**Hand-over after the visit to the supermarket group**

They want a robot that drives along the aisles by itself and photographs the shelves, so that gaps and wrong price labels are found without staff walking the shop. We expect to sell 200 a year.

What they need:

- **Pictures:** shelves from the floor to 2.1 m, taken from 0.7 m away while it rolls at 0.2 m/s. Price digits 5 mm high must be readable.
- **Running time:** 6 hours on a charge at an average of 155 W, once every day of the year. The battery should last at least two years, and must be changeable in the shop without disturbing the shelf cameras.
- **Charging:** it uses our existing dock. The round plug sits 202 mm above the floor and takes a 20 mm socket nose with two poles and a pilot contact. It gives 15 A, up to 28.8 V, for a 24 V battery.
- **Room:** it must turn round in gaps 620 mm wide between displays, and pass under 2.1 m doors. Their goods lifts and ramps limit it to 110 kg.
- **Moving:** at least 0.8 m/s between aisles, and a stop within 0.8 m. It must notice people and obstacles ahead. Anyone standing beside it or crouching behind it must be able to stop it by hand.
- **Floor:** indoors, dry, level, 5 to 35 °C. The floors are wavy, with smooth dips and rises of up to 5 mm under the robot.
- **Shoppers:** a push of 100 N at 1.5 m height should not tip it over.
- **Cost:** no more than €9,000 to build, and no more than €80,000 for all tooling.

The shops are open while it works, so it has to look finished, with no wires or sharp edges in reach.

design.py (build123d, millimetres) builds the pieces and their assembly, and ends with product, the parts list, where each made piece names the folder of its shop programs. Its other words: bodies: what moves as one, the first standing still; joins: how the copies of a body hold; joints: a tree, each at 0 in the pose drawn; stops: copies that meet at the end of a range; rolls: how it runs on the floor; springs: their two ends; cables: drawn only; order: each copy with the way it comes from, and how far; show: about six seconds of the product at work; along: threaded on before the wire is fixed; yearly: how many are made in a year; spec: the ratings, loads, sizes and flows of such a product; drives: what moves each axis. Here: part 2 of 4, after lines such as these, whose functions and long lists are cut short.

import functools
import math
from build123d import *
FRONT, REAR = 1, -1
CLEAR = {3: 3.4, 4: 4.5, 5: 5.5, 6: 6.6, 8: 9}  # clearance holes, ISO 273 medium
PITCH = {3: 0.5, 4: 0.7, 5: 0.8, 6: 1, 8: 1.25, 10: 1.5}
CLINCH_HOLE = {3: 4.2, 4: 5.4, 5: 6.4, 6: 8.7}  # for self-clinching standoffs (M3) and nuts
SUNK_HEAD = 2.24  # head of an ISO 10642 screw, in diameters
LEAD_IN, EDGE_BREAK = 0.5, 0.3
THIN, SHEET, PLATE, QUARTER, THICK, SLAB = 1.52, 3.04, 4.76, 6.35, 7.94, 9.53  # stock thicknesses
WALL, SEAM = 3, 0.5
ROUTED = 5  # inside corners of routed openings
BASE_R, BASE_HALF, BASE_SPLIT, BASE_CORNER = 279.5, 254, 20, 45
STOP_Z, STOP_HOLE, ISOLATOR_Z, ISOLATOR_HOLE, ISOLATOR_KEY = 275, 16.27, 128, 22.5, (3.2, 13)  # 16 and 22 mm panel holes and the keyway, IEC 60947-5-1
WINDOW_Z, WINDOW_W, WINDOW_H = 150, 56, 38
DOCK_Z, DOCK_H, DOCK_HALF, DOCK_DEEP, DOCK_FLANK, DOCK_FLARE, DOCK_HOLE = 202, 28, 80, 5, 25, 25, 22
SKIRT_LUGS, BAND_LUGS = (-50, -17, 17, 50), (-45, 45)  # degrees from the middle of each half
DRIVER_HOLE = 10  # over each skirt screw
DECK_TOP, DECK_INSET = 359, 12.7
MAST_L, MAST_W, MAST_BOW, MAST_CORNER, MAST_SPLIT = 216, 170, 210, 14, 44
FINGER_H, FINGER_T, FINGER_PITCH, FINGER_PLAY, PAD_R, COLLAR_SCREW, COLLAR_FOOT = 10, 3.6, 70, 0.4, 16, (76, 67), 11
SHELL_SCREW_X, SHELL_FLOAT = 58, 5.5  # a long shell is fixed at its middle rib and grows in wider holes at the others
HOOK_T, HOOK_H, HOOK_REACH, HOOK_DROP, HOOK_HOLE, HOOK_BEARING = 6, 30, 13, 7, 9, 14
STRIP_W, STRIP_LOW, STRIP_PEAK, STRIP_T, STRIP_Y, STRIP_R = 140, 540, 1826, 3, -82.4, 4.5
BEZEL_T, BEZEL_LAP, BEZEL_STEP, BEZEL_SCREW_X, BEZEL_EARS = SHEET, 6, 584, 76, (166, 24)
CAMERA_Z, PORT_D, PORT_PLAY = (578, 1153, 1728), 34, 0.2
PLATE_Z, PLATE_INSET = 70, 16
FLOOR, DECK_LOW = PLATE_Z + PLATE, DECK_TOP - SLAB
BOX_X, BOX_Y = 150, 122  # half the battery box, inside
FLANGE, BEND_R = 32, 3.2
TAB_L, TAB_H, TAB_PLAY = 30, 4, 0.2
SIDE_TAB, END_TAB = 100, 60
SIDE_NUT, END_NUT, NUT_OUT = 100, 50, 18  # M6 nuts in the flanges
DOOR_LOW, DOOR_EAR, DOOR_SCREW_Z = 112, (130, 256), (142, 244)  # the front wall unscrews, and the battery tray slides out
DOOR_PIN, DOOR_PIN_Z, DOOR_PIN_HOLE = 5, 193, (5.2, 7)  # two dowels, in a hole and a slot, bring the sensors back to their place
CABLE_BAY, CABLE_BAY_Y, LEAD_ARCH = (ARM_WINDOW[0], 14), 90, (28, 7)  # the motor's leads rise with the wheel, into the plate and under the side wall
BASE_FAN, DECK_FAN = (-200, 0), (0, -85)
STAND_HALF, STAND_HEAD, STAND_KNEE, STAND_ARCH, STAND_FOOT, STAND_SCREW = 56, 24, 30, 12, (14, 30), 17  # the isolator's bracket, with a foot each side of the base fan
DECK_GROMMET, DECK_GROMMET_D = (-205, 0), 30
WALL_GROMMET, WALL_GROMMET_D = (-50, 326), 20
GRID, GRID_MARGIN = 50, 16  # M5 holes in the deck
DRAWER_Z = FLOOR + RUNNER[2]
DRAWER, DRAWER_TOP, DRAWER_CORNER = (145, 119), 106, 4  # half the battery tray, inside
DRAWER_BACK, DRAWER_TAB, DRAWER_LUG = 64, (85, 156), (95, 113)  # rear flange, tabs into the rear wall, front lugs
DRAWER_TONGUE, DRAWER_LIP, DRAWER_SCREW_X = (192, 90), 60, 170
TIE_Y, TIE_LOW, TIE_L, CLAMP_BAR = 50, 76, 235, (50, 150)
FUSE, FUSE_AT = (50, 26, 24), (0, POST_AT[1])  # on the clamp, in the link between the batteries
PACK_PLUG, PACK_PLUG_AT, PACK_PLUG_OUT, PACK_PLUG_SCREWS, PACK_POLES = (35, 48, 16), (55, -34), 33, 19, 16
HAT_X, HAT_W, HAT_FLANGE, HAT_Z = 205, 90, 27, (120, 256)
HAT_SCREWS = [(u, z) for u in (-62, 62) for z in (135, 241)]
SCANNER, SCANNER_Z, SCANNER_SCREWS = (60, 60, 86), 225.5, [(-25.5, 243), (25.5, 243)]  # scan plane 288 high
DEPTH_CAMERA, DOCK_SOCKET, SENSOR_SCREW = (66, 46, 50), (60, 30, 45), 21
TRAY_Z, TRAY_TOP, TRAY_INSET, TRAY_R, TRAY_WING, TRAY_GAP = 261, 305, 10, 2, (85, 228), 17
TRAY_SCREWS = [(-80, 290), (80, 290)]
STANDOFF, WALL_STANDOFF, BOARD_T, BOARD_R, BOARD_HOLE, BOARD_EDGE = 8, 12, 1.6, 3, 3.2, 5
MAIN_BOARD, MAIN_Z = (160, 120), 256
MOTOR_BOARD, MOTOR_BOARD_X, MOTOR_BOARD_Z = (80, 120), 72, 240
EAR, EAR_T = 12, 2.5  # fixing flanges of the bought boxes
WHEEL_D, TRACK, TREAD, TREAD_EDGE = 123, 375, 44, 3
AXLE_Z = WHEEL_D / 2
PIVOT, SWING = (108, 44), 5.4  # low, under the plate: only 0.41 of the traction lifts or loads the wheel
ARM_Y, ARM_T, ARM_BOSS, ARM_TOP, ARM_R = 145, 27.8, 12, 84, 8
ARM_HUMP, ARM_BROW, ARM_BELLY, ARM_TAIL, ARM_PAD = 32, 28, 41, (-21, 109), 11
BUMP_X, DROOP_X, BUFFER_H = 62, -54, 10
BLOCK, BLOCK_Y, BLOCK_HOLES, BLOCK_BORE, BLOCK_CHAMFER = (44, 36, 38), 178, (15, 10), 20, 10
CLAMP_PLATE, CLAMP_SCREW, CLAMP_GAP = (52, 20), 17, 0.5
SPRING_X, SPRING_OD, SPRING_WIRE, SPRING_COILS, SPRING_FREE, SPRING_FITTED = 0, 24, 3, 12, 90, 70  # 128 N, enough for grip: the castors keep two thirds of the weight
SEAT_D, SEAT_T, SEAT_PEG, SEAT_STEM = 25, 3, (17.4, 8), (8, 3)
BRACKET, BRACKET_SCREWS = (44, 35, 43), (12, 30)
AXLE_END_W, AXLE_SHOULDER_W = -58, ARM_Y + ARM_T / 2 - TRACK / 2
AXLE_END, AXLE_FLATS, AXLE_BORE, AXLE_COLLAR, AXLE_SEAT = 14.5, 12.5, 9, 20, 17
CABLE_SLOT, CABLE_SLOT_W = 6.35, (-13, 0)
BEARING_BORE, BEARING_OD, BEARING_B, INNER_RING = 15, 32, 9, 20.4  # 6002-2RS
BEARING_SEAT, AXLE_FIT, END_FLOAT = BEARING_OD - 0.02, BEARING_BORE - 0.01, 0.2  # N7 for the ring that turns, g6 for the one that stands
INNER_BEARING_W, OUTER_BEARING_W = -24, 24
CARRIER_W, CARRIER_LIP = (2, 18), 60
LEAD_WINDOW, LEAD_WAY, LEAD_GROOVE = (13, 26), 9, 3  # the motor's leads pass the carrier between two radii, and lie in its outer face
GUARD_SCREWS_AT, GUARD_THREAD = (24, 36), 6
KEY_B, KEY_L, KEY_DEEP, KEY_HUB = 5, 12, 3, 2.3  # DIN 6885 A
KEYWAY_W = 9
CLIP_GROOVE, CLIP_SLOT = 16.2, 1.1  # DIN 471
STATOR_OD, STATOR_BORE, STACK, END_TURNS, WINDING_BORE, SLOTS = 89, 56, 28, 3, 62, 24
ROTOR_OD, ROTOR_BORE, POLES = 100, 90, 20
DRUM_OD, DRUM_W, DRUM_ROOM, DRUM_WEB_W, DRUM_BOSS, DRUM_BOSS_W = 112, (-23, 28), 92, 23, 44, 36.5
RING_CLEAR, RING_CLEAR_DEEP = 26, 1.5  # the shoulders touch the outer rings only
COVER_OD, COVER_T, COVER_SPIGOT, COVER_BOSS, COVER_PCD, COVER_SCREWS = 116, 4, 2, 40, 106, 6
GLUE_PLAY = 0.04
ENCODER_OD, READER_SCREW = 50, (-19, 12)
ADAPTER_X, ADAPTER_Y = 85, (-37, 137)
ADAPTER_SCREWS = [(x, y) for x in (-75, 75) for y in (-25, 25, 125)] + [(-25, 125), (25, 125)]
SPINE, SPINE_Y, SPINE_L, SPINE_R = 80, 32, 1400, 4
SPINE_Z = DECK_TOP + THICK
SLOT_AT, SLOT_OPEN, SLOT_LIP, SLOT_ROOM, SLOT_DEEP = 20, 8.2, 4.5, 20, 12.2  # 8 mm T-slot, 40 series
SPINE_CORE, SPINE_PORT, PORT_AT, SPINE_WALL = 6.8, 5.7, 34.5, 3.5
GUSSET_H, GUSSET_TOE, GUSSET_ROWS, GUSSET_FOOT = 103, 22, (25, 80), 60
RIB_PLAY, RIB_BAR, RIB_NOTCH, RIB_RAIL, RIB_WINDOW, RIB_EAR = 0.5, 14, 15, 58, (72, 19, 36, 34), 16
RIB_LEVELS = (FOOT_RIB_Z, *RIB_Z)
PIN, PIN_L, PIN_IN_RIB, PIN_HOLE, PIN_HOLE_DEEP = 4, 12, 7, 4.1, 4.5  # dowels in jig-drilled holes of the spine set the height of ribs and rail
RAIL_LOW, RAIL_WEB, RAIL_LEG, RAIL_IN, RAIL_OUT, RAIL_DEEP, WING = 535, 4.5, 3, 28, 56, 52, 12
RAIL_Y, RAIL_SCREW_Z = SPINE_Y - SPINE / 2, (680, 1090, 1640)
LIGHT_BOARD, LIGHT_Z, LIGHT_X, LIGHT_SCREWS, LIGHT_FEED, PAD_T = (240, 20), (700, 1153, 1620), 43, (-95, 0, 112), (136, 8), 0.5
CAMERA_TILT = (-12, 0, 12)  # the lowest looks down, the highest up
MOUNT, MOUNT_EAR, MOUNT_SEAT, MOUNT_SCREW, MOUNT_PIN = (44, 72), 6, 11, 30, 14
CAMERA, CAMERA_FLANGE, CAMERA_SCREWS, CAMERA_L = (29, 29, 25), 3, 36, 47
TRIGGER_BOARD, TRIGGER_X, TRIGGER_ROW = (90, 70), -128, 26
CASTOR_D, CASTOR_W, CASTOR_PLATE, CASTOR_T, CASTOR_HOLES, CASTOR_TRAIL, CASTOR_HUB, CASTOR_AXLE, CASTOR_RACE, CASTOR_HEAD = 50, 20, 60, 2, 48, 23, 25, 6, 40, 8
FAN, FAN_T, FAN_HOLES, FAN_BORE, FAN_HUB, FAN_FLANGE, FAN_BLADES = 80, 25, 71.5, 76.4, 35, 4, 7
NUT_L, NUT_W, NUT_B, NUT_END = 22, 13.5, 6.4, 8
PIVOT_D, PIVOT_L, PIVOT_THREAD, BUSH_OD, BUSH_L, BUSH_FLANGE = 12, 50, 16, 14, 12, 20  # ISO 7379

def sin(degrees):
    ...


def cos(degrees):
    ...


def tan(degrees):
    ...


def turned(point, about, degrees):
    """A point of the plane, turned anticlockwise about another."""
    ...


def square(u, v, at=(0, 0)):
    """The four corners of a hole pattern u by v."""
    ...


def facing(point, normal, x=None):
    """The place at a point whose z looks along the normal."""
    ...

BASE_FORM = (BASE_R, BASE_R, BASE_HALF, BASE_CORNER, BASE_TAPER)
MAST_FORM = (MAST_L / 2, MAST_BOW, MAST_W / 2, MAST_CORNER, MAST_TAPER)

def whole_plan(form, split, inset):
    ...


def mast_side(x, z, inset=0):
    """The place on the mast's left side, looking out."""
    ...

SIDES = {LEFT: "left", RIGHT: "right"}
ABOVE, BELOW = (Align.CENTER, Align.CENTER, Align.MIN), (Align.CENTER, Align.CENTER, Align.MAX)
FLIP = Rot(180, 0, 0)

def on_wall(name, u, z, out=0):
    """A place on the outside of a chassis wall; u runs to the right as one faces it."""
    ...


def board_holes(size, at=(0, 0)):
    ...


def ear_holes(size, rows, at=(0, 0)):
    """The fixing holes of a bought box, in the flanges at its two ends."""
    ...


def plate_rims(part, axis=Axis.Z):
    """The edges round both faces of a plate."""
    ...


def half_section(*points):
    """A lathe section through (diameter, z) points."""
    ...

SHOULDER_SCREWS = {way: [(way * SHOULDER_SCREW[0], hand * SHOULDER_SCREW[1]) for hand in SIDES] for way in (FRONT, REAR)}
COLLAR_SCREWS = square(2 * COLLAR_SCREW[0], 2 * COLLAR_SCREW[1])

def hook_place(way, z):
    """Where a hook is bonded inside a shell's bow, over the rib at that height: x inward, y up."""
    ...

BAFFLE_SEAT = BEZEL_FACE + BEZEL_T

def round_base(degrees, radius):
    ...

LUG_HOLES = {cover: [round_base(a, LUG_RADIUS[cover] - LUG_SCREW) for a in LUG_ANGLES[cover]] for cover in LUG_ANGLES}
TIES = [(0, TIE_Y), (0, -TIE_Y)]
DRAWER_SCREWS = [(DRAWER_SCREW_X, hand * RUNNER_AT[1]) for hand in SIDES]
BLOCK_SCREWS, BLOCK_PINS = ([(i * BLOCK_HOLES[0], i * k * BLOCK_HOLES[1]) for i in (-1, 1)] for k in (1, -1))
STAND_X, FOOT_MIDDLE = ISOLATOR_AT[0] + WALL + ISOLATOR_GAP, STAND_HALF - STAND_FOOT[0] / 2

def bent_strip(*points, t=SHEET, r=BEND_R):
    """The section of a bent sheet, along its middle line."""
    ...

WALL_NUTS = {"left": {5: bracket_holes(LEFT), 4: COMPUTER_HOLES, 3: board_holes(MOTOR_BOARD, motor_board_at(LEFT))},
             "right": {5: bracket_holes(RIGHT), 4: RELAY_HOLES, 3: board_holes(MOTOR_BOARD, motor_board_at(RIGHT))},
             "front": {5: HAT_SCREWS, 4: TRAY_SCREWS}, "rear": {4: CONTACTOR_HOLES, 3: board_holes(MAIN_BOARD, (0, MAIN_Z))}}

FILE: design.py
WALL_WINDOWS = {"left": [(-62, 136, 104, 46), (62, 136, 104, 46)], "right": [(-62, 136, 104, 46), (62, 136, 104, 46)],
                "front": [(0, 190, 60, 100)], "rear": [(0, 118, 170, 44), (35, 326, 110, 14)]}  # for air: u, z, width, height


DOOR_SCREWS = [(i * (BOX_Y + NUT_OUT), z) for i in (-1, 1) for z in DOOR_SCREW_Z]
DOOR_PINS = [(i * (BOX_Y + NUT_OUT), DOOR_PIN_Z) for i in (-1, 1)]
SIDE_END = BOX_X - SHEET - BEND_R  # where a side wall's ear begins to bend
WALL_SPANS = {"left": (-SIDE_END, BOX_X + SHEET), "right": (-BOX_X - SHEET, SIDE_END), "rear": (-BOX_Y, BOX_Y)}


def wall_openings(name):
    with BuildSketch() as openings:
        for u, z, w, h in WALL_WINDOWS[name]:
            with Locations((u, z)):
                RectangleRounded(w, h, 2 * WALL)
        for d, points in [(CLINCH_HOLE[m], points) for m, points in WALL_NUTS[name].items()] + {"rear": [(WALL_GROMMET_D, [WALL_GROMMET])], "front": [(CLEAR[6], DOOR_SCREWS)]}.get(name, []):
            with Locations(*points):
                Circle(d / 2)
        if name == "rear":  # the battery tray's tabs
            with Locations(*[(i * DRAWER_TAB[0], DRAWER_Z + THIN / 2) for i in (-1, 1)]):
                Rectangle(TAB_L + 2 * WALL, SHEET)
        if name in SIDES.values():  # an arch over the motor's leads
            with Locations((0, FLOOR)):
                SlotOverall(LEAD_ARCH[0], 2 * LEAD_ARCH[1])
    return openings.sketch


def ear_places(name, heights):
    """Places behind a side wall's ear."""
    return [facing((-hand * (BOX_X - SHEET), z, NUT_OUT), (hand, 0, 0)) for hand, side in SIDES.items() if side == name for z in heights]


def flange_nuts(name):
    """The places of a wall's M6 nuts, behind its top flange and its ear."""
    under_deck = [facing((i * (END_NUT if name == "rear" else SIDE_NUT), DECK_LOW - SHEET, NUT_OUT), (0, -1, 0)) for i in (-1, 1)]
    return under_deck + ear_places(name, DOOR_SCREW_Z)


def chassis_wall(name):
    """x along the wall, y up from the floor, z outward."""
    (start, end), tab = WALL_SPANS[name], END_TAB if name == "rear" else SIDE_TAB
    with BuildPart() as wall:
        extrude(Plane.YZ.offset(start) * bent_strip((FLOOR, SHEET / 2), (DECK_LOW - SHEET / 2, SHEET / 2), (DECK_LOW - SHEET / 2, FLANGE)), end - start, dir=(1, 0, 0))
        for ahead in [-hand for hand, side in SIDES.items() if side == name]:
            ear = bent_strip((ahead * (SIDE_END - 1), SHEET / 2), (ahead * (BOX_X - SHEET / 2), SHEET / 2), (ahead * (BOX_X - SHEET / 2), FLANGE))
            extrude(Plane.XZ.offset(-DOOR_EAR[0]) * ear, DOOR_EAR[1] - DOOR_EAR[0], dir=(0, 1, 0))
        with Locations((-tab, FLOOR - TAB_H / 2), (tab, FLOOR - TAB_H / 2)):
            Box(TAB_L, TAB_H, SHEET, align=ABOVE)
        extrude(wall_openings(name), SHEET, mode=Mode.SUBTRACT)
        with Locations(*flange_nuts(name)):
            Hole(CLINCH_HOLE[6] / 2, SHEET)
        for place in ear_places(name, [DOOR_PIN_Z]):
            with Locations(place):
                Hole(DOOR_PIN / 2, SHEET)
    return wall.part


def make_left_wall():
    return chassis_wall("left")


def make_right_wall():
    return chassis_wall("right")


def make_rear_wall():
    return chassis_wall("rear")


def make_front_wall():
    """The door of the battery box: its ears are dowelled and screwed to the side walls."""
    with BuildPart() as door:
        with BuildSketch():
            for half, (low, top) in ((BOX_Y, (DOOR_LOW, TRAY_TOP)), (BOX_Y + FLANGE, DOOR_EAR)):
                with Locations((0, (low + top) / 2)):
                    RectangleRounded(2 * half, top - low, ROUTED)
            with Locations(DOOR_PINS[0]):
                Circle(DOOR_PIN_HOLE[0] / 2, mode=Mode.SUBTRACT)
            with Locations(DOOR_PINS[1]):
                SlotOverall(*DOOR_PIN_HOLE[::-1], mode=Mode.SUBTRACT)
            add(wall_openings("front"), mode=Mode.SUBTRACT)
        extrude(amount=SHEET)
    return door.part


DECK_SCREWS = square(2 * SIDE_NUT, 2 * (BOX_Y + NUT_OUT)) + [(-BOX_X - NUT_OUT, i * END_NUT) for i in (-1, 1)]
TRIGGER_HOLES = [(TRIGGER_X - v, u) for u, v in board_holes(TRIGGER_BOARD)]
DECK_GRID = [(x, y) for x in range(-225, 226, GRID) for y in range(-225, 226, GRID) if math.hypot(x, y) < BASE_R - DECK_INSET - GRID_MARGIN and abs(y) < BASE_HALF - DECK_INSET - GRID_MARGIN - 1
             and all(math.dist((x, y), p) > room for p, room in [(DECK_FAN, FAN * 0.6), (DECK_GROMMET, DECK_GROMMET_D), *[(p, GRID_MARGIN) for p in LUG_HOLES["band"] + LUG_HOLES["skirt"] + square(FAN_HOLES, FAN_HOLES, DECK_FAN)]])]
DECK_TAPS = {5: DECK_GRID, 4: square(FAN_HOLES, FAN_HOLES, DECK_FAN), 3: TRIGGER_HOLES}


def make_deck():
    with BuildPart() as deck:
        with BuildSketch():
            add(whole_plan(BASE_FORM, BASE_SPLIT, DECK_INSET))
            for d, points in [(FAN_BORE, [DECK_FAN]), (DECK_GROMMET_D, [DECK_GROMMET]), (DRIVER_HOLE, LUG_HOLES["skirt"]), *DECK_TAPS.items()]:
                with Locations(*points):
                    Circle(d / 2, mode=Mode.SUBTRACT)
        extrude(amount=SLAB)
        chamfer(plate_rims(deck), EDGE_BREAK)
        for m, points in ((6, DECK_SCREWS), (4, LUG_HOLES["band"])):
            with Locations(*[(x, y, SLAB) for x, y in points]):
                CounterSinkHole(CLEAR[m] / 2, m * SUNK_HEAD / 2, counter_sink_angle=90)
    return deck.part


FUSE_HOLES = ear_holes(FUSE, (0,), FUSE_AT)
PACK_PLUG_HOLES = [(i * PACK_PLUG_SCREWS / 2, 0) for i in (-1, 1)]
CLAMP_TAPS = {4: FUSE_HOLES, 3: [(PACK_PLUG_AT[0] + u, PACK_PLUG_AT[1] + v) for u, v in PACK_PLUG_HOLES]}


def make_battery_clamp():
    """It holds both batteries down in their tray, and carries the main fuse and the pack's socket."""
    reach = PACK_PLUG_AT[0] + PACK_PLUG[0] / 2
    with BuildPart() as bar:
        with BuildSketch() as outline:
            Rectangle(*CLAMP_BAR)
            with Locations(FUSE_AT):
                Rectangle(FUSE[0] + 2 * EAR + 2 * WALL, FUSE[1] + 2 * WALL)
            with Locations((reach / 2, PACK_PLUG_AT[1])):
                Rectangle(reach, PACK_PLUG[1])
            fillet(outline.vertices(), ROUTED)
            for d, points in [(CLEAR[6], TIES), *CLAMP_TAPS.items()]:
                with Locations(*points):
                    Circle(d / 2, mode=Mode.SUBTRACT)
        extrude(amount=QUARTER)
    return bar.part


def upstand(a, b, low, top):
    """The flange of a thin tray whose underside is at low. Its outer face runs from a to b, with the floor on the right."""
    section = bent_strip((THIN / 2, top), (THIN / 2, low + THIN / 2), (TRAY_R + THIN + 1, low + THIN / 2), t=THIN, r=TRAY_R)
    return Solid.extrude(Plane(a, x_dir=(b - a).cross(Vector(0, 0, 1)), z_dir=a - b) * section, b - a)


DRAWER_FLOOR = (DRAWER[0] - TRAY_R, DRAWER[1] - TRAY_R)  # where its bends begin


def drawer_flanges():
    """Both sides, the back, two front lugs and the lip that it is pulled by."""
    x, y, end = DRAWER[0] + THIN, DRAWER[1] + THIN, DRAWER_FLOOR[0] - DRAWER_CORNER
    runs = [((-i * end, i * y), (i * end, i * y)) for i in (-1, 1)] + [((-x, -DRAWER_BACK), (-x, DRAWER_BACK))]
    runs += [((x, DRAWER_LUG[1]), (x, DRAWER_LUG[0])), ((x, -DRAWER_LUG[0]), (x, -DRAWER_LUG[1])), ((DRAWER_TONGUE[0], DRAWER_LIP), (DRAWER_TONGUE[0], -DRAWER_LIP))]
    return [(Vector(*a), Vector(*b)) for a, b in runs]


def make_battery_tray():
    """The pack is built and wired in it on the bench. Its tabs enter the rear wall, and two screws hold its tongue."""
    with BuildPart() as tray:
        with BuildSketch(Plane.XY.offset(DRAWER_Z)):
            Rectangle(2 * DRAWER_FLOOR[0], 2 * DRAWER_FLOOR[1])
            RectangleRounded(DRAWER_TONGUE[0] - TRAY_R - THIN, 2 * DRAWER_TONGUE[1], ROUTED, align=(Align.MIN, Align.CENTER))
            with GridLocations(0, 2 * DRAWER_TAB[0], 1, 2):
                RectangleRounded(DRAWER_TAB[1], TAB_L, ROUTED, align=(Align.MAX, Align.CENTER))
            for d, points in ((CLINCH_HOLE[6], TIES), (CLEAR[6], DRAWER_SCREWS)):
                with Locations(*points):
                    Circle(d / 2, mode=Mode.SUBTRACT)
        extrude(amount=THIN)
        add([upstand(a, b, DRAWER_Z, DRAWER_TOP) for a, b in drawer_flanges()])
    return tray.part


HAT_OUT = HAT_X - BOX_X - SHEET
SENSOR_SCREWS = [(i * SENSOR_SCREW, z) for z in (WINDOW_Z, DOCK_Z) for i in (-1, 1)]


def make_sensor_bracket():
    """A hat on the front wall for scanner, charging socket and depth camera."""
    leg, brim, crown = (HAT_W - SHEET) / 2, HAT_W / 2 + HAT_FLANGE, HAT_OUT - SHEET / 2
    with BuildPart() as hat:
        section = bent_strip((-brim, SHEET / 2), (-leg, SHEET / 2), (-leg, crown), (leg, crown), (leg, SHEET / 2), (brim, SHEET / 2))
        extrude(Plane.XZ.offset(-HAT_Z[0]) * section, HAT_Z[1] - HAT_Z[0], dir=(0, 1, 0))
        for m, points in ((5, HAT_SCREWS), (4, SENSOR_SCREWS), (3, SCANNER_SCREWS)):
            with Locations(*points):
                Hole(CLEAR[m] / 2)
    return hat.part


def isolator_face(low):
    """The upright of the isolator's bracket, with its legs down to a height over the bottom plate."""
    axis = ISOLATOR_Z - FLOOR
    with BuildSketch() as face:
        Polygon((-STAND_HALF, low), (STAND_HALF, low), (STAND_HALF, STAND_KNEE), (STAND_HEAD, axis + STAND_HEAD), (-STAND_HEAD, axis + STAND_HEAD), (-STAND_HALF, STAND_KNEE), align=None)
        fillet(face.vertices().sort_by(Axis.Y)[2:], ROUTED)
        with Locations((0, STAND_ARCH)):
            RectangleRounded(2 * (STAND_HALF - STAND_FOOT[0]), 2 * STAND_HALF, WALL, align=(Align.CENTER, Align.MAX), mode=Mode.SUBTRACT)
        with Locations((0, axis)):
            Circle(ISOLATOR_HOLE / 2, mode=Mode.SUBTRACT)
            Rectangle(*ISOLATOR_KEY, align=(Align.CENTER, Align.MIN), mode=Mode.SUBTRACT)
    return face.face()


def make_isolator_bracket():
    """x across the robot, y up from the bottom plate, z forward from the isolator's nut."""
    heel = SHEET + BEND_R
    with BuildPart() as bracket:
        extrude(isolator_face(heel), SHEET, dir=(0, 0, 1))
        for hand in SIDES:
            extrude(Plane.YZ.offset(hand * FOOT_MIDDLE) * bent_strip((heel + 1, SHEET / 2), (SHEET / 2, SHEET / 2), (SHEET / 2, STAND_FOOT[1])), STAND_FOOT[0] / 2, both=True)
        with Locations(*[facing((hand * FOOT_MIDDLE, SHEET, STAND_SCREW), (0, 1, 0)) for hand in SIDES]):
            Hole(CLEAR[4] / 2, SHEET)
    return bracket.part


def tray_flanges():
    """Start and end of each flange's outer face, in plan, with the floor on the right."""
    corner = Vector(BOX_X + SHEET, BOX_Y + 2 * SHEET)
    wing = (corner + (Vector(*TRAY_WING) - corner).normalized() * TRAY_GAP, Vector(*TRAY_WING))
    other = lambda p: Vector(p.X, -p.Y)
    back = corner - Vector(0, TRAY_GAP)
    return [(other(wing[1]), other(wing[0])), (other(back), back), wing]


def make_scanner_tray():
    """Black floor and back of the scanner's slot."""
    frames = [Plane(a, x_dir=(b - a).cross(Vector(0, 0, 1)), z_dir=a - b) for a, b in tray_flanges()]
    reach = TRAY_R + THIN
    with BuildPart() as tray:
        with BuildSketch(Plane.XY.offset(TRAY_Z - THIN)):
            add(whole_plan(BASE_FORM, BASE_SPLIT, TRAY_INSET))
            with BuildSketch(mode=Mode.SUBTRACT):
                Rectangle(4 * BASE_R, 4 * BASE_R)
                for frame in frames:
                    with Locations(Location(frame.origin + frame.x_dir * reach, math.degrees(math.atan2(frame.x_dir.Y, frame.x_dir.X)))):
                        Rectangle(8 * BASE_R, 8 * BASE_R, align=(Align.MAX, Align.CENTER), mode=Mode.INTERSECT)
            with Locations((TRAY_WING[0] - WALL, 0)):
                Rectangle(BASE_R, 2 * BASE_R, align=(Align.MIN, Align.CENTER), mode=Mode.INTERSECT)
            with Locations((HAT_X - 1, 0)):
                Rectangle(BASE_R, SCANNER[0] + 2, align=(Align.MIN, Align.CENTER), mode=Mode.SUBTRACT)
            with Locations(*LUG_HOLES["skirt"][:len(SKIRT_LUGS)]):
                Circle(DRIVER_HOLE / 2, mode=Mode.SUBTRACT)
        extrude(amount=THIN)
        add([upstand(a, b, TRAY_Z - THIN, TRAY_TOP) for a, b in tray_flanges()])
        with Locations(*[on_wall("front", u, z) for u, z in TRAY_SCREWS]):
            Hole(CLEAR[4] / 2, THIN)
    return tray.part


def circuit_board(size, holes):
    with BuildPart() as board:
        with BuildSketch():
            RectangleRounded(*size, BOARD_R)
            with Locations(*holes):
                Circle(BOARD_HOLE / 2, mode=Mode.SUBTRACT)
        extrude(amount=BOARD_T)
    return board.part


def make_main_board():
    return circuit_board(MAIN_BOARD, board_holes(MAIN_BOARD))


def make_motor_board():
    return circuit_board(MOTOR_BOARD, board_holes(MOTOR_BOARD))


def make_trigger_board():
    return circuit_board(TRIGGER_BOARD, board_holes(TRIGGER_BOARD))


def make_light_board():
    return circuit_board(LIGHT_BOARD, [(u, 0) for u in LIGHT_SCREWS])


# ---------------------------------------------------------------- sprung hub motors

AXLE_TIP_W = OUTER_BEARING_W + BEARING_B
COLLAR_W = INNER_BEARING_W + BEARING_B
SEAT_END_W = OUTER_BEARING_W - END_FLOAT
AXLE_SECTION = [(AXLE_END - 2 * LEAD_IN, AXLE_END_W), (AXLE_END, AXLE_END_W + LEAD_IN), (AXLE_END, AXLE_SHOULDER_W + 1), (AXLE_FIT, AXLE_SHOULDER_W + 2), (AXLE_FIT, COLLAR_W), (AXLE_COLLAR, COLLAR_W),
                (AXLE_COLLAR, CARRIER_W[0]), (AXLE_SEAT - 0.02, CARRIER_W[0]), (AXLE_SEAT - 0.02, SEAT_END_W - LEAD_IN), (AXLE_SEAT - 0.02 - LEAD_IN, SEAT_END_W), (AXLE_FIT, SEAT_END_W),
                (AXLE_FIT, AXLE_TIP_W - LEAD_IN), (AXLE_FIT - 2 * LEAD_IN, AXLE_TIP_W)]
BORE_END_W = CABLE_SLOT_W[1] - 2


def make_axle():
    """Fixed and hollow; its flats take the motor's reaction."""
    with BuildPart() as axle:
        revolve(half_section((AXLE_BORE, AXLE_END_W), *AXLE_SECTION, (0, AXLE_TIP_W), (0, BORE_END_W + AXLE_BORE / 2 * tan(31)), (AXLE_BORE, BORE_END_W)))
        revolve(half_section((CLIP_GROOVE, CARRIER_W[1]), (AXLE_COLLAR, CARRIER_W[1]), (AXLE_COLLAR, CARRIER_W[1] + CLIP_SLOT), (CLIP_GROOVE, CARRIER_W[1] + CLIP_SLOT)), mode=Mode.SUBTRACT)
        with Locations(*[(0, i * (AXLE_FLATS + AXLE_COLLAR) / 2, AXLE_SHOULDER_W) for i in (-1, 1)]):
            Box(AXLE_COLLAR, AXLE_COLLAR, 2 * ARM_T, align=BELOW, mode=Mode.SUBTRACT)
        with BuildSketch(Plane.YZ):  # the leads come out here; its edges are broken, and they are potted in it with silicone
            with Locations((0, sum(CABLE_SLOT_W) / 2)):
                SlotOverall(CABLE_SLOT_W[1] - CABLE_SLOT_W[0], CABLE_SLOT, rotation=90)
        extrude(amount=AXLE_COLLAR, both=True, mode=Mode.SUBTRACT)
        with BuildSketch(Plane.XZ.offset(KEY_DEEP - AXLE_SEAT / 2)):
            with Locations((0, KEYWAY_W)):
                SlotOverall(KEY_L, KEY_B, rotation=90)
        extrude(amount=-AXLE_SEAT, mode=Mode.SUBTRACT)
    return axle.part


CARRIER_OUTSIDE = [(STATOR_BORE - GLUE_PLAY - 2 * LEAD_IN, CARRIER_W[0]), (STATOR_BORE - GLUE_PLAY, CARRIER_W[0] + LEAD_IN), (STATOR_BORE - GLUE_PLAY, STACK / 2), (CARRIER_LIP, STACK / 2), (CARRIER_LIP, CARRIER_W[1])]
CARRIER_INSIDE = [(AXLE_SEAT + 2 * LEAD_IN, CARRIER_W[0]), (AXLE_SEAT, CARRIER_W[0] + LEAD_IN), (AXLE_SEAT, CARRIER_W[1])]
READER_SCREWS, GUARD_SCREWS = [(READER_SCREW[0], i * READER_SCREW[1]) for i in (-1, 1)], square(*GUARD_SCREWS_AT)
LEAD_WINDOW_L, LEAD_WINDOW_R = LEAD_WINDOW[1] - LEAD_WINDOW[0], sum(LEAD_WINDOW) / 2


def make_stator_carrier():
    """The phase leads pass one window and groove, the Hall sensors' tail the other. The edges are broken, and the leads are bedded in silicone."""
    with BuildPart() as carrier:
        revolve(half_section(*CARRIER_OUTSIDE, *CARRIER_INSIDE[::-1]))
        Box(KEY_B, AXLE_SEAT / 2 + KEY_HUB, 3 * CARRIER_W[1], align=(Align.CENTER, Align.MIN, Align.CENTER), mode=Mode.SUBTRACT)
        with BuildSketch(Plane.XY.offset(CARRIER_W[1])):
            with PolarLocations(LEAD_WINDOW_R, 2):
                SlotOverall(LEAD_WINDOW_L, LEAD_WAY)
        extrude(amount=-CARRIER_W[1], mode=Mode.SUBTRACT)
        with BuildSketch(Plane.XY.offset(CARRIER_W[1])):
            with PolarLocations(LEAD_WINDOW_R, 2):
                Rectangle(CARRIER_LIP / 2, LEAD_WAY, align=(Align.MIN, Align.CENTER))
        extrude(amount=-LEAD_GROOVE, mode=Mode.SUBTRACT)
        with Locations(*READER_SCREWS):
            Hole(3 / 2)
        with Locations(*[(x, y, CARRIER_W[1]) for x, y in GUARD_SCREWS]):
            Hole(3 / 2, GUARD_THREAD)
    return carrier.part


def make_lead_guard():
    """It shuts the carrier's windows and grooves, so that no lead can reach the turning drum."""
    with BuildPart() as guard:
        with BuildSketch():
            Circle(CARRIER_LIP / 2)
            Circle(LEAD_WINDOW[0], mode=Mode.SUBTRACT)
            with Locations(*GUARD_SCREWS):
                Circle(CLEAR[3] / 2, mode=Mode.SUBTRACT)
        extrude(amount=THIN)
    return guard.part

DRUM_OUTSIDE = [(DRUM_BOSS - 2, DRUM_BOSS_W), (DRUM_BOSS, DRUM_BOSS_W - 1), (DRUM_BOSS, DRUM_W[1]), (DRUM_OD - 2, DRUM_W[1]), (DRUM_OD, DRUM_W[1] - 1), (DRUM_OD, DRUM_W[0])]
DRUM_INSIDE = [(ROTOR_OD + GLUE_PLAY + 2 * 0.3, DRUM_W[0]), (ROTOR_OD + GLUE_PLAY, DRUM_W[0] + 0.3), (ROTOR_OD + GLUE_PLAY, STACK / 2), (DRUM_ROOM, STACK / 2), (DRUM_ROOM, DRUM_WEB_W), (BEARING_OD + 2 * LEAD_IN, DRUM_WEB_W),
               (BEARING_SEAT, DRUM_WEB_W + LEAD_IN), (BEARING_SEAT, AXLE_TIP_W), (RING_CLEAR, AXLE_TIP_W), (RING_CLEAR, AXLE_TIP_W + RING_CLEAR_DEEP)]
COVER_HOLES = [round_base(360 * k / COVER_SCREWS, COVER_PCD / 2) for k in range(COVER_SCREWS)]
DRUM_THREAD = 9


def make_drum():
    with BuildPart() as drum:
        revolve(half_section((0, DRUM_BOSS_W), *DRUM_OUTSIDE, *DRUM_INSIDE, (0, DRUM_INSIDE[-1][1])))
        with Locations(*[(x, y, DRUM_W[0]) for x, y in COVER_HOLES]):
            Hole(3 / 2, DRUM_THREAD)
    return drum.part


COVER_W, COVER_FACE_W = DRUM_W[0] - COVER_T, DRUM_W[0] + COVER_SPIGOT
COVER_OUTSIDE = [(COVER_BOSS - GLUE_PLAY - 2 * LEAD_IN, COLLAR_W), (COVER_BOSS - GLUE_PLAY, COLLAR_W - LEAD_IN), (COVER_BOSS - GLUE_PLAY, COVER_FACE_W), (ROTOR_OD - 2 * LEAD_IN, COVER_FACE_W), (ROTOR_OD, COVER_FACE_W - LEAD_IN),
                 (ROTOR_OD, DRUM_W[0]), (COVER_OD - 2 * EDGE_BREAK, DRUM_W[0]), (COVER_OD, DRUM_W[0] - EDGE_BREAK), (COVER_OD, COVER_W + EDGE_BREAK), (COVER_OD - 2 * EDGE_BREAK, COVER_W)]
COVER_INSIDE = [(BEARING_OD + 2 * LEAD_IN, COLLAR_W), (BEARING_SEAT, COLLAR_W - LEAD_IN), (BEARING_SEAT, INNER_BEARING_W), (RING_CLEAR, INNER_BEARING_W), (RING_CLEAR, COVER_W)]


def make_hub_cover():
    with BuildPart() as cover:
        revolve(half_section(*COVER_OUTSIDE, *COVER_INSIDE[::-1]))
        with Locations(*[Pos(x, y, COVER_W) * FLIP for x, y in COVER_HOLES]):
            CounterSinkHole(CLEAR[3] / 2, 3 * SUNK_HEAD / 2, COVER_T, 90)
    return cover.part


def make_tyre():
    """Moulded on the drum; the tread is crowned a little, which gives it draft."""
    shoulder_d = WHEEL_D - TREAD * tan(1)
    with BuildPart() as tyre:
        revolve(half_section((DRUM_OD, -TREAD / 2), (shoulder_d, -TREAD / 2), (WHEEL_D, 0), (shoulder_d, TREAD / 2), (DRUM_OD, TREAD / 2)))
        fillet(tyre.edges().filter_by(GeomType.CIRCLE).filter_by(lambda e: abs(2 * e.radius - shoulder_d) < 0.01), TREAD_EDGE)
    return tyre.part


ARM_LOW = AXLE_Z - AXLE_FLATS / 2 + CLAMP_GAP
AXLE_POCKET = (AXLE_END + 0.1, AXLE_FLATS - CLAMP_GAP)  # width, depth
ARM_THREAD = 15


def arm_pad(x, z, swing):
    """A point of the face that lands flat on a buffer's tip, at z, at the end of the swing."""
    return turned((x, z), PIVOT, swing)


def arm_outline():
    """Seen from the right: x and z. The nose lies under the plate, the spring's seat over the axle, the tail over the droop buffer. The axle's pocket is left out."""
    nose, belly = PIVOT[0] + ARM_BOSS, PIVOT[1] - ARM_BOSS
    tail = arm_pad(DROOP_X - ARM_PAD, FLOOR + BUFFER_H, -SWING)
    bump = arm_pad(BUMP_X - ARM_PAD, PLATE_Z - BUFFER_H, SWING)
    hollow = [(-ARM_HUMP, tail[1] - (-ARM_HUMP - tail[0]) * tan(SWING)), (ARM_HUMP, ARM_LOW), bump, (ARM_TAIL[0], ARM_TOP)]
    tip = [(nose, belly), (nose, bump[1] + (nose - bump[0]) * tan(SWING))]
    sharp = [tail, (-ARM_HUMP, ARM_LOW), (ARM_BELLY, belly), (ARM_BROW, ARM_TOP), ARM_TAIL, (tail[0], ARM_TAIL[1])]
    with BuildSketch() as outline:
        Polygon(sharp[0], hollow[0], sharp[1], hollow[1], sharp[2], *tip, hollow[2], sharp[3], hollow[3], *sharp[4:], align=None)
        for corners, r in ((hollow + tip, ARM_R), (sharp, WALL)):
            fillet([v for v in outline.vertices() if min(math.dist((v.X, v.Y), p) for p in corners) < 0.01], r)
    return outline.face()


def make_wheel_arm():
    with BuildPart() as arm:
        with BuildSketch(Plane.XZ):
            add(arm_outline())
            with Locations(PIVOT):
                Circle(BUSH_OD / 2, mode=Mode.SUBTRACT)
        extrude(amount=ARM_T / 2, both=True)
        chamfer(plate_rims(arm, Axis.Y), EDGE_BREAK)
        with Locations((0, 0, ARM_LOW)):
            Box(AXLE_POCKET[0], 2 * ARM_T, 2 * AXLE_POCKET[1], mode=Mode.SUBTRACT)
        chamfer(arm.edges().filter_by(GeomType.CIRCLE).filter_by(lambda e: abs(2 * e.radius - BUSH_OD) < 0.01), LEAD_IN)
        with Locations((-CLAMP_SCREW, 0, ARM_LOW), (CLAMP_SCREW, 0, ARM_LOW)):
            Hole(6 / 2, ARM_THREAD)
        with Locations((SPRING_X, 0, ARM_TOP)):
            Hole(SEAT_STEM[0] / 2, SEAT_STEM[1] + 2)
    return arm.part


def make_axle_clamp():
    with BuildPart() as clamp:
        with BuildSketch():
            RectangleRounded(*CLAMP_PLATE, WALL)
            with GridLocations(2 * CLAMP_SCREW, 0, 2, 1):
                Circle(CLEAR[6] / 2, mode=Mode.SUBTRACT)
        extrude(amount=SLAB)
    return clamp.part


BLOCK_THREAD, BLOCK_PIN_DEEP = 14, 9


def make_pivot_block():
    """It hangs by its foot, z = 0, under the bottom plate."""
    with BuildPart() as block:
        Box(*BLOCK, align=ABOVE)
        chamfer(block.edges().filter_by(Axis.Y).group_by(Axis.Z)[-1], BLOCK_CHAMFER)
        with Locations(facing((0, -BLOCK[1] / 2, PLATE_Z - PIVOT[1]), (0, -1, 0))):  # the bore, H7, takes the bending off the screw's thread
            CounterBoreHole(10 / 2, PIVOT_D / 2, BLOCK_BORE)
        with Locations(*BLOCK_SCREWS):
            Hole(6 / 2, BLOCK_THREAD)
        with Locations(*BLOCK_PINS):
            Hole(5.03 / 2, BLOCK_PIN_DEEP)
    return block.part


SEAT_SECTION = [(SEAT_PEG[0] - 4, SEAT_T + SEAT_PEG[1]), (SEAT_PEG[0], SEAT_T + SEAT_PEG[1] - 4), (SEAT_PEG[0], SEAT_T), (SEAT_D, SEAT_T), (SEAT_D, 0), (SEAT_STEM[0] - 0.2, 0), (SEAT_STEM[0] - 0.2, LEAD_IN - SEAT_STEM[1]),
                (SEAT_STEM[0] - 0.2 - 2 * LEAD_IN, -SEAT_STEM[1])]


def make_spring_seat():
    with BuildPart() as seat:
        revolve(half_section((0, SEAT_SECTION[0][1]), *SEAT_SECTION, (0, SEAT_SECTION[-1][1])))
    return seat.part


def make_wheel_spring():
    with BuildPart() as spring:
        Cylinder(SPRING_OD / 2, SPRING_FITTED, align=ABOVE)
        Hole(SPRING_OD / 2 - SPRING_WIRE)
    return spring.part


def make_spring_bracket():
    """x along the wall, y up from the spring's seat, z out from the wall."""
    width, out, high = BRACKET
    with BuildPart() as bracket:
        extrude(Plane.YZ * bent_strip((high, SHEET / 2), (SHEET / 2, SHEET / 2), (SHEET / 2, out)), width / 2, both=True)
        with Locations(*[(i * BRACKET_SCREWS[0], BRACKET_SCREWS[1]) for i in (-1, 1)]):
            Hole(CLEAR[5] / 2)
        with Locations(facing((0, 0, ARM_Y - BOX_Y - SHEET), (0, 1, 0))):
            Hole(SEAT_STEM[0] / 2)
    return bracket.part


# ---------------------------------------------------------------- mast frame

SPINE_SCREWS = square(2 * SLOT_AT, 2 * SLOT_AT)
SPINE_PINS = [(PORT_AT, PORT_AT), (-PORT_AT, -PORT_AT)]
SPINE_THREAD, SPINE_PIN_DEEP = 22, 12.5
ADAPTER_PINS = {bore: (x, SPINE_Y + y) for bore, (x, y) in zip((6, 4), SPINE_PINS)}  # H7, for the dowel and the diamond pin's stem
DIAMOND_HEAD, DIAMOND_STEM, DIAMOND_LAND, DIAMOND_WAIST = (5.98, 12), (4.01, 6), 1, 5  # it only clocks the spine: the holes' distance may be 0.16 off
GUSSET_Y = [SPINE_Y + i * (SPINE + SLAB) / 2 for i in (-1, 1)]
GUSSET_SCREWS = [(i * SLOT_AT, z) for z in GUSSET_ROWS for i in (-1, 1)]
GUSSET_FEET = [(i * GUSSET_FOOT, y) for y in GUSSET_Y for i in (-1, 1)]
GUSSET_THREAD = 12
RAIL_PIN = facing((0, RAIL_Y, RAIL_SCREW_Z[1]), (0, -1, 0))


def rib_pins(way, z):
    """The places of a rib's two dowels on the spine's face, looking out."""
    return [facing((way * SPINE / 2, SPINE_Y + i * PORT_AT, z), (way, 0, 0)) for i in (-1, 1)]


RIB_PINS = [place for z in RIB_LEVELS for way in (FRONT, REAR) for place in rib_pins(way, z)]
SPINE_HOLES = [Pos(0, -SPINE_Y, -SPINE_Z) * place for place in (*RIB_PINS, RAIL_PIN)]


def make_mast_adapter():
    with BuildPart() as adapter:
        with BuildSketch():
            with Locations((0, sum(ADAPTER_Y) / 2)):
                RectangleRounded(2 * ADAPTER_X, ADAPTER_Y[1] - ADAPTER_Y[0], ARM_R)
            with Locations(*ADAPTER_SCREWS):
                Circle(CLEAR[5] / 2, mode=Mode.SUBTRACT)
            for bore, point in ADAPTER_PINS.items():
                with Locations(point):
                    Circle(bore / 2, mode=Mode.SUBTRACT)
        extrude(amount=THICK)
        for m, points in ((8, [(x, SPINE_Y + y) for x, y in SPINE_SCREWS]), (5, GUSSET_FEET)):
            with Locations(*[Pos(x, y) * FLIP for x, y in points]):
                CounterSinkHole(CLEAR[m] / 2, m * SUNK_HEAD / 2, counter_sink_angle=90)
    return adapter.part


def make_gusset():
    with BuildPart() as gusset:
        with BuildSketch() as outline:
            Polygon((-ADAPTER_X, 0), (ADAPTER_X, 0), (ADAPTER_X, GUSSET_TOE), (SPINE / 2, GUSSET_H), (-SPINE / 2, GUSSET_H), (-ADAPTER_X, GUSSET_TOE), align=None)
            fillet([v for v in outline.vertices() if v.Y > 0], ARM_R)
            with Locations(*GUSSET_SCREWS):
                Circle(CLEAR[6] / 2, mode=Mode.SUBTRACT)
        extrude(amount=SLAB)
        with Locations(*[facing((i * GUSSET_FOOT, 0, SLAB / 2), (0, -1, 0)) for i in (-1, 1)]):
            Hole(5 / 2, GUSSET_THREAD)
    return gusset.part


def spine_section():
    half, neck, room = SPINE / 2, SLOT_OPEN / 2, SLOT_ROOM / 2
    slant = SLOT_DEEP - SLOT_LIP - 2
    slot = [(neck, half + 1), (neck, half - SLOT_LIP), (room, half - SLOT_LIP), (room, half - SLOT_DEEP + slant), (room - slant, half - SLOT_DEEP)]
    core = SLOT_AT - SPINE_CORE
    bay = [(SLOT_AT - room - WALL, half - SPINE_WALL), (SLOT_AT - room - WALL, half - SLOT_DEEP + SLOT_LIP), (core, half - SLOT_DEEP - 2), (core, 0)]
    with BuildSketch() as section:
        RectangleRounded(SPINE, SPINE, SPINE_R)
        with PolarLocations(0, 4):
            Polygon(*bay[::-1], *[(-x, y) for x, y in bay], align=None, mode=Mode.SUBTRACT)
            with Locations((-SLOT_AT, 0), (SLOT_AT, 0)):
                Polygon(*slot[::-1], *[(-x, y) for x, y in slot], align=None, mode=Mode.SUBTRACT)
        with Locations(*SPINE_SCREWS):
            Circle(SPINE_CORE / 2, mode=Mode.SUBTRACT)
        with GridLocations(2 * PORT_AT, 2 * PORT_AT, 2, 2):
            Circle(SPINE_PORT / 2, mode=Mode.SUBTRACT)
    return section.face()


def make_spine():
    with BuildPart() as spine:
        extrude(spine_section(), SPINE_L, dir=(0, 0, 1))
        with Locations(*SPINE_SCREWS):
            Hole(8 / 2, SPINE_THREAD)
        with Locations(*SPINE_PINS):
            Hole(6.03 / 2, SPINE_PIN_DEEP)
        with Locations(*SPINE_HOLES):
            Hole(PIN_HOLE / 2, PIN_HOLE_DEEP)
    return spine.part


BEZEL_BACK = STRIP_Y + BAFFLE_SEAT
RIB_THREAD = 11


def rib_taps(way, foot):
    """M4: for collar and shoulder in a foot rib, for an antenna in the others."""
    return [p for p in COLLAR_SCREWS if way * p[0] > 0 and (foot or p[1] > 0)] + SHOULDER_SCREWS[way] * foot


def hook_hole(way):
    return tuple((hook_place(way, 0) * Pos(HOOK_REACH, 0)).position)[:2]


def mast_rib(way, foot):
    """Half a former: two dowels and a screw hold it to the spine. It carries shells and bezel, or, with ears, collar and shoulder."""
    inward = (Align.MAX if way == FRONT else Align.MIN, Align.CENTER)
    with BuildPart() as rib:
        with BuildSketch():
            add(Pos(0, RIB_PLAY) * whole_plan(MAST_FORM, MAST_SPLIT, WALL + RIB_PLAY))
            with Locations((way * SPINE / 2, 0)):
                Rectangle(MAST_L, MAST_L, align=inward, mode=Mode.SUBTRACT)
            with Locations((0, BEZEL_BACK - MAST_L / 2)):
                Rectangle(MAST_L, MAST_L, mode=Mode.SUBTRACT)
            with Locations((0, RAIL_Y - MAST_L / 2)):
                RectangleRounded(2 * RIB_RAIL, MAST_L, ROUTED, mode=Mode.SUBTRACT)
            for x, y in SHOULDER_SCREWS[way] * foot:
                SlotArc(Edge.make_line((way * COLLAR_SCREW[0], math.copysign(COLLAR_SCREW[1] + 1, y)), (x, y)), RIB_EAR)
            with Locations((way * (SPINE / 2 + RIB_BAR + MAST_L / 2), SPINE_Y + SLOT_AT)):
                RectangleRounded(MAST_L, RIB_NOTCH, 2, mode=Mode.SUBTRACT)
            with Locations((way * RIB_WINDOW[0], RIB_WINDOW[1])):
                RectangleRounded(*RIB_WINDOW[2:], ARM_R, mode=Mode.SUBTRACT)
            with Locations(*rib_taps(way, foot)):
                Circle(4 / 2, mode=Mode.SUBTRACT)
        extrude(amount=SLAB / 2, both=True)
        with Locations(facing((way * (SPINE + RIB_BAR) / 2, SPINE_Y + SLOT_AT, 0), (way, 0, 0))):
            Hole(CLEAR[6] / 2, RIB_BAR / 2)
        with Locations(*rib_pins(way, 0)):
            Hole(PIN / 2, PIN_IN_RIB + 1)
        if not foot:
            with Locations(mast_side(way * SHELL_SCREW_X, 0, WALL), facing((way * BEZEL_SCREW_X, BEZEL_BACK, 0), (0, -1, 0))):
                Hole(4 / 2, RIB_THREAD)
            with Locations(hook_hole(way)):
                Hole(HOOK_HOLE / 2)
    return rib.part


def make_front_rib():
    return mast_rib(FRONT, False)


def make_rear_rib():
    return mast_rib(REAR, False)


def make_front_foot_rib():
    return mast_rib(FRONT, True)


def make_rear_foot_rib():
    return mast_rib(REAR, True)


RAIL_TOP = SPINE_Z + SPINE_L
RAIL_SCREWS = [(i * SLOT_AT, z) for z in RAIL_SCREW_Z for i in (-1, 1)]


def on_wing(way, z):
    """The place of a light board on the rail: x up, z out of the wing."""
    return facing((way * LIGHT_X, RAIL_Y - RAIL_DEEP + (LIGHT_X - RAIL_IN) * tan(WING), z), (way * sin(WING), -cos(WING), 0), (0, 0, 1))


def mount_place(z, tilt):
    """The place of a camera mount on the rail, such that the lens lies in its port."""
    return facing((0, RAIL_Y - RAIL_WEB, z - round(CAMERA_L * sin(tilt))), (0, -1, 0), (-1 if tilt < 0 else 1, 0, 0))


def seat_place(tilt):
    return Pos(0, 0, MOUNT_SEAT) * Rot(-abs(tilt), 0, 0)


LIGHT_PLACES = [on_wing(way, z) for z in LIGHT_Z for way in (FRONT, REAR)]
MOUNT_PLACES = [mount_place(z, tilt) for z, tilt in zip(CAMERA_Z, CAMERA_TILT)]
MOUNT_SCREWS, MOUNT_PIN_AT = [(0, -MOUNT_SCREW), (0, MOUNT_SCREW)], (MOUNT_PIN, MOUNT_SCREW)


def rail_section():
    tip, leg = RAIL_DEEP - (RAIL_OUT - RAIL_IN) * tan(WING), RAIL_IN + RAIL_LEG
    side = [(leg, 0), (leg, RAIL_DEEP - RAIL_LEG * tan(WING) - RAIL_WEB), (RAIL_OUT, tip - RAIL_WEB), (RAIL_OUT, tip), (RAIL_IN, RAIL_DEEP), (RAIL_IN, RAIL_WEB)]
    with BuildSketch() as section:
        Polygon(*[(x, RAIL_Y - v) for x, v in side[::-1]], *[(-x, RAIL_Y - v) for x, v in side], align=None)
        fillet(section.vertices(), 1)
    return section.face()


def make_optics_rail():
    """A channel for the cameras, with a wing on each side for the lamps."""
    with BuildPart() as rail:
        extrude(Pos(0, 0, RAIL_LOW) * rail_section(), RAIL_TOP - RAIL_LOW, dir=(0, 0, 1))
        for d, places in [(CLEAR[6], [facing((x, RAIL_Y - RAIL_WEB, z), (0, -1, 0)) for x, z in RAIL_SCREWS]), (4, [m * Pos(p) for m in MOUNT_PLACES for p in MOUNT_SCREWS]), (3, [m * Pos(MOUNT_PIN_AT) for m in MOUNT_PLACES]),
                          (3, [w * Pos(u, 0) for w in LIGHT_PLACES for u in LIGHT_SCREWS]), (LIGHT_FEED[1], [w * Pos(-LIGHT_FEED[0], 0) for w in LIGHT_PLACES]), (PIN, [RAIL_PIN])]:
            with Locations(*places):
                Hole(d / 2, RAIL_WEB + 1)
    return rail.part


def camera_mount(tilt):
    width, length = MOUNT
    with BuildPart() as mount:
        Box(width, length, MOUNT_EAR, align=ABOVE)
        Box(width, width + 2, 2 * MOUNT_SEAT, align=ABOVE)
        split(bisect_by=Plane(seat_place(tilt)), keep=Keep.BOTTOM)
        Box(width, length, MOUNT_EAR, align=ABOVE)
        with Locations(*MOUNT_SCREWS):
            Hole(CLEAR[4] / 2)
        with Locations(MOUNT_PIN_AT):
            Hole(3.03 / 2)
        with Locations(seat_place(tilt)):
            with GridLocations(CAMERA_SCREWS, CAMERA_SCREWS, 2, 2):
                Hole(3 / 2)
    return mount.part


def make_level_mount():
    return camera_mount(CAMERA_TILT[1])


def make_tilted_mount():
    return camera_mount(CAMERA_TILT[2])


# ---------------------------------------------------------------- standard parts and bought units

CAP_HEAD, BUTTON_HEAD, KEY_AF = {3: 5.5, 4: 7, 5: 8.5, 6: 10}, {3: 5.7, 4: 7.6, 5: 9.5, 6: 10.5}, {3: 2, 4: 2.5, 5: 3, 6: 4, 8: 5}


def screw(d, length, head, top, socket):
    """A shank under a head, given as its lathe section, with a hexagon socket."""
    with BuildPart() as part:
        revolve(half_section((0, top), *head, (d, 0.6 * PITCH[d] - length), (d - 1.2 * PITCH[d], -length), (0, -length)))
        with BuildSketch(Plane.XY.offset(top)):
            RegularPolygon(socket / 2, 6, major_radius=False)
        extrude(amount=-0.45 * d, mode=Mode.SUBTRACT)
    return part.part


def make_cap_screw(d, length):
    """ISO 4762"""
    return screw(d, length, [(CAP_HEAD[d] - 0.6, d), (CAP_HEAD[d], d - 0.3), (CAP_HEAD[d], 0), (d, 0)], d, KEY_AF[d] + 0.5 * (1 + d // 5))


def make_button_screw(d, length):
    """ISO 7380"""
    head, high = BUTTON_HEAD[d], 0.55 * d
    return screw(d, length, [(0.5 * head, high), (0.85 * head, 0.55 * high), (head, 0.15 * high), (head, 0), (d, 0)], high, KEY_AF[d])


def make_sunk_screw(d, length):
    """ISO 10642"""
    return screw(d, length, [(SUNK_HEAD * d, 0), (d, (1 - SUNK_HEAD) * d / 2)], 0, KEY_AF[d])


def ring(outside, bore, low, high):
    with BuildPart() as part:
        revolve(half_section((bore, low), (outside, low), (outside, high), (bore, high)))
    return part.part


def make_dowel(d, length):
    """ISO 2338"""
    with BuildPart() as pin:
        Cylinder(d / 2, length, align=ABOVE)
        chamfer(pin.edges().filter_by(GeomType.CIRCLE), d / 10)
    return pin.part


def make_diamond_pin():
    """Its head stands on z = 0, bears on two lands, along y, and leaves room along x."""
    (head, high), (stem, deep), land = DIAMOND_HEAD, DIAMOND_STEM, DIAMOND_LAND / 2
    flank = math.sqrt((head / 2) ** 2 - land ** 2)
    with BuildPart() as pin:
        revolve(half_section((0, -deep), (stem - 2 * LEAD_IN, -deep), (stem, LEAD_IN - deep), (stem, 0), (head, 0), (head, high - 2 * LEAD_IN), (head - 2 * LEAD_IN, high), (0, high)))
        with BuildSketch():
            Polygon((land, -flank), (DIAMOND_WAIST / 2, 0), (land, flank), (land, head), (head, head), (head, -head), (land, -head), align=None)
            mirror(about=Plane.YZ)
        extrude(amount=high, dir=(0, 0, 1), mode=Mode.SUBTRACT)
    return pin.part


def make_insert(d, length):
    return ring(d + 1, d, -length, 0)


def make_clinch_nut(d):
    across, high = {4: (7.9, 2), 5: (8.7, 2), 6: (11, 4)}[d]
    with BuildPart() as nut:
        revolve(half_section((d, -0.9), (CLINCH_HOLE[d], -0.9), (CLINCH_HOLE[d], 0), (across, 0), (across, high), (d, high)))
    return nut.part


def make_clinch_standoff():
    return ring(CLINCH_HOLE[3], 3, 0, WALL_STANDOFF)


def make_tie_rod():
    with BuildPart() as rod:
        Cylinder(6 / 2, TIE_L, align=BELOW)
        chamfer(rod.edges().sort_by(Axis.Z)[0], 0.6)
    return rod.part


def make_washer():
    return ring(12, 6.4, 0, 1.6)


def hexagon_nut(across, bore, high):
    with BuildPart() as nut:
        with BuildSketch():
            RegularPolygon(across / 2, 6, major_radius=False)
            Circle(bore / 2, mode=Mode.SUBTRACT)
        extrude(amount=high)
    return nut.part


def make_lock_nut():
    with BuildPart() as nut:
        add(hexagon_nut(10, 6, 5.2))
        add(ring(9.4, 6, 5.2, 7))
    return nut.part


def make_standoff():
    with BuildPart() as standoff:
        add(hexagon_nut(5.5, 3, STANDOFF))
        add(ring(3, 0, -6, STANDOFF - 6))
    return standoff.part


def make_slot_nut():
    """Origin under the slot's lips; the slot runs along x."""
    side = [(NUT_W / 2 - 2.4, -NUT_B), (NUT_W / 2, -4), (NUT_W / 2, 0), (3.9, 0), (3.9, 1.2)]
    with BuildPart() as nut:
        with BuildSketch(Plane.YZ.offset(-NUT_END)):
            Polygon(*side, *[(-y, z) for y, z in side[::-1]], align=None)
        extrude(amount=NUT_L)
        with Locations((NUT_L - NUT_END - 2.5, 0, 0.5 - NUT_B)):
            Sphere(1.75)  # sprung ball
        Hole(6 / 2)
    return nut.part


def make_pivot_screw():
    with BuildPart() as part:
        revolve(half_section((0, PIVOT_L + 8), (17, PIVOT_L + 8), (18, PIVOT_L + 7.5), (18, PIVOT_L), (PIVOT_D - 0.03, PIVOT_L), (PIVOT_D - 0.03, 0), (7.9, 0), (7.9, -3), (10, -3), (10, 1 - PIVOT_THREAD), (8, -PIVOT_THREAD), (0, -PIVOT_THREAD)))
        with BuildSketch(Plane.XY.offset(PIVOT_L + 8)):
            RegularPolygon(3, 6, major_radius=False)
        extrude(amount=-5, mode=Mode.SUBTRACT)
    return part.part


def make_pivot_bush():
    bore = PIVOT_D + 0.06
    with BuildPart() as bush:
        revolve(half_section((bore, 1), (BUSH_FLANGE, 1), (BUSH_FLANGE, 0), (BUSH_OD, 0), (BUSH_OD, 2 - BUSH_L), (BUSH_OD - 1, 1 - BUSH_L), (bore, 1 - BUSH_L)))
    return bush.part


def make_key():
    with BuildPart() as key:
        with BuildSketch():
            SlotOverall(KEY_L, KEY_B)
        extrude(amount=KEY_B)
    return key.part


def make_circlip():
    with BuildPart() as clip:
        with BuildSketch():
            with Locations((0, 0.45)):
                Circle(CLIP_GROOVE / 2 + 1.85)
            with Locations((-3.35, -9.9), (3.35, -9.9)):
                Circle(1.9)
                Circle(0.85, mode=Mode.SUBTRACT)
            Circle(CLIP_GROOVE / 2, mode=Mode.SUBTRACT)
            Rectangle(3.3, AXLE_COLLAR, align=(Align.CENTER, Align.MAX), mode=Mode.SUBTRACT)
        extrude(amount=1)
    return clip.part


def make_inner_ring():
    return ring(INNER_RING, BEARING_BORE, 0, BEARING_B)


def make_outer_ring():
    with BuildPart() as outer:
        revolve(half_section((INNER_RING + 0.1, 0.3), (RING_CLEAR, 0.3), (RING_CLEAR, 0), (BEARING_OD, 0), (BEARING_OD, BEARING_B), (RING_CLEAR, BEARING_B), (RING_CLEAR, BEARING_B - 0.3), (INNER_RING + 0.1, BEARING_B - 0.3)))
    return outer.part


def make_buffer():
    with BuildPart() as buffer:
        revolve(half_section((13, 0), (15, 0), (12.6, BUFFER_H), (0, BUFFER_H), (0, 1.5), (13, 1.5)))
    return buffer.part


def make_buffer_stud():
    with BuildPart() as stud:
        revolve(half_section((0, 1.5), (13, 1.5), (13, 0), (4, 0), (4, -10), (0, -10)))
    return stud.part


def make_grommet(hole, bore, panel):
    """The panel lies between z = 0 and -panel."""
    lip = hole + 3
    with BuildPart() as grommet:
        revolve(half_section((bore, 2), (lip, 2), (lip, 0), (hole, 0), (hole, -panel), (lip, -panel), (lip, -panel - 2), (bore, -panel - 2)))
    return grommet.part


def make_sleeve(hole, bore, length):
    """A rubber sleeve with a collar, pushed into its hole from z = 0 down; the hole squeezes its wall by an eighth."""
    outside = hole + (hole - bore) / 7
    with BuildPart() as sleeve:
        revolve(half_section((bore, 1.5), (hole + 3, 1.5), (hole + 3, 0), (outside, 0), (outside, -length), (bore, -length)))
    return sleeve.part


def make_stator():
    with BuildPart() as stator:
        with BuildSketch():
            Circle(STATOR_OD / 2)
            Circle(STATOR_BORE / 2, mode=Mode.SUBTRACT)
            with PolarLocations(STATOR_OD / 2, SLOTS):
                Rectangle(4, 2.5, mode=Mode.SUBTRACT)
        extrude(amount=STACK / 2, both=True)
        add(ring(STATOR_OD - 5, WINDING_BORE, -STACK / 2 - END_TURNS, STACK / 2 + END_TURNS))
    return stator.part


def make_rotor():
    with BuildPart() as rotor:
        with BuildSketch():
            Circle(ROTOR_OD / 2)
            Circle(ROTOR_BORE / 2, mode=Mode.SUBTRACT)
            with PolarLocations(ROTOR_BORE / 2, POLES):  # gaps between the magnets
                Rectangle(5, 1.5, mode=Mode.SUBTRACT)
        extrude(amount=STACK / 2, both=True)
    return rotor.part


def make_encoder_ring():
    return ring(ENCODER_OD, COVER_BOSS, COVER_FACE_W, COLLAR_W)


READER_X = (-26, -16)


def make_encoder_reader():
    with BuildPart() as reader:
        with Locations((sum(READER_X) / 2, 0, CARRIER_W[0])):
            Box(READER_X[1] - READER_X[0], 14, CARRIER_W[0] - COLLAR_W - 1.5, align=BELOW)
        with Locations((READER_SCREW[0], 0, CARRIER_W[0])):
            Box(7, 2 * READER_SCREW[1] + 6, 3, align=BELOW)
        with Locations(*READER_SCREWS):
            Hole(CLEAR[3] / 2, CARRIER_W[1])
    return reader.part


CASTOR_CROWN, CASTOR_AXLE_Z = -CASTOR_T - CASTOR_HEAD, CASTOR_D / 2 - PLATE_Z
CASTOR_AXIS = Location((-CASTOR_TRAIL, 0, CASTOR_AXLE_Z), (90, 0, 0))


def make_castor_plate():
    with BuildPart() as plate:
        with BuildSketch():
            RectangleRounded(CASTOR_PLATE, CASTOR_PLATE, 5)
            with GridLocations(CASTOR_HOLES, CASTOR_HOLES, 2, 2):
                Circle(6.2 / 2, mode=Mode.SUBTRACT)
        extrude(amount=-CASTOR_T)
        rivet = CASTOR_CROWN - CASTOR_T - 0.2
        revolve(half_section((0, -CASTOR_T), (29, -CASTOR_T), (37, -5.8), (8, -5.8), (8, rivet), (12, rivet), (8, rivet - 1.8), (0, rivet - 1.8)))  # upper race and king pin
    return plate.part
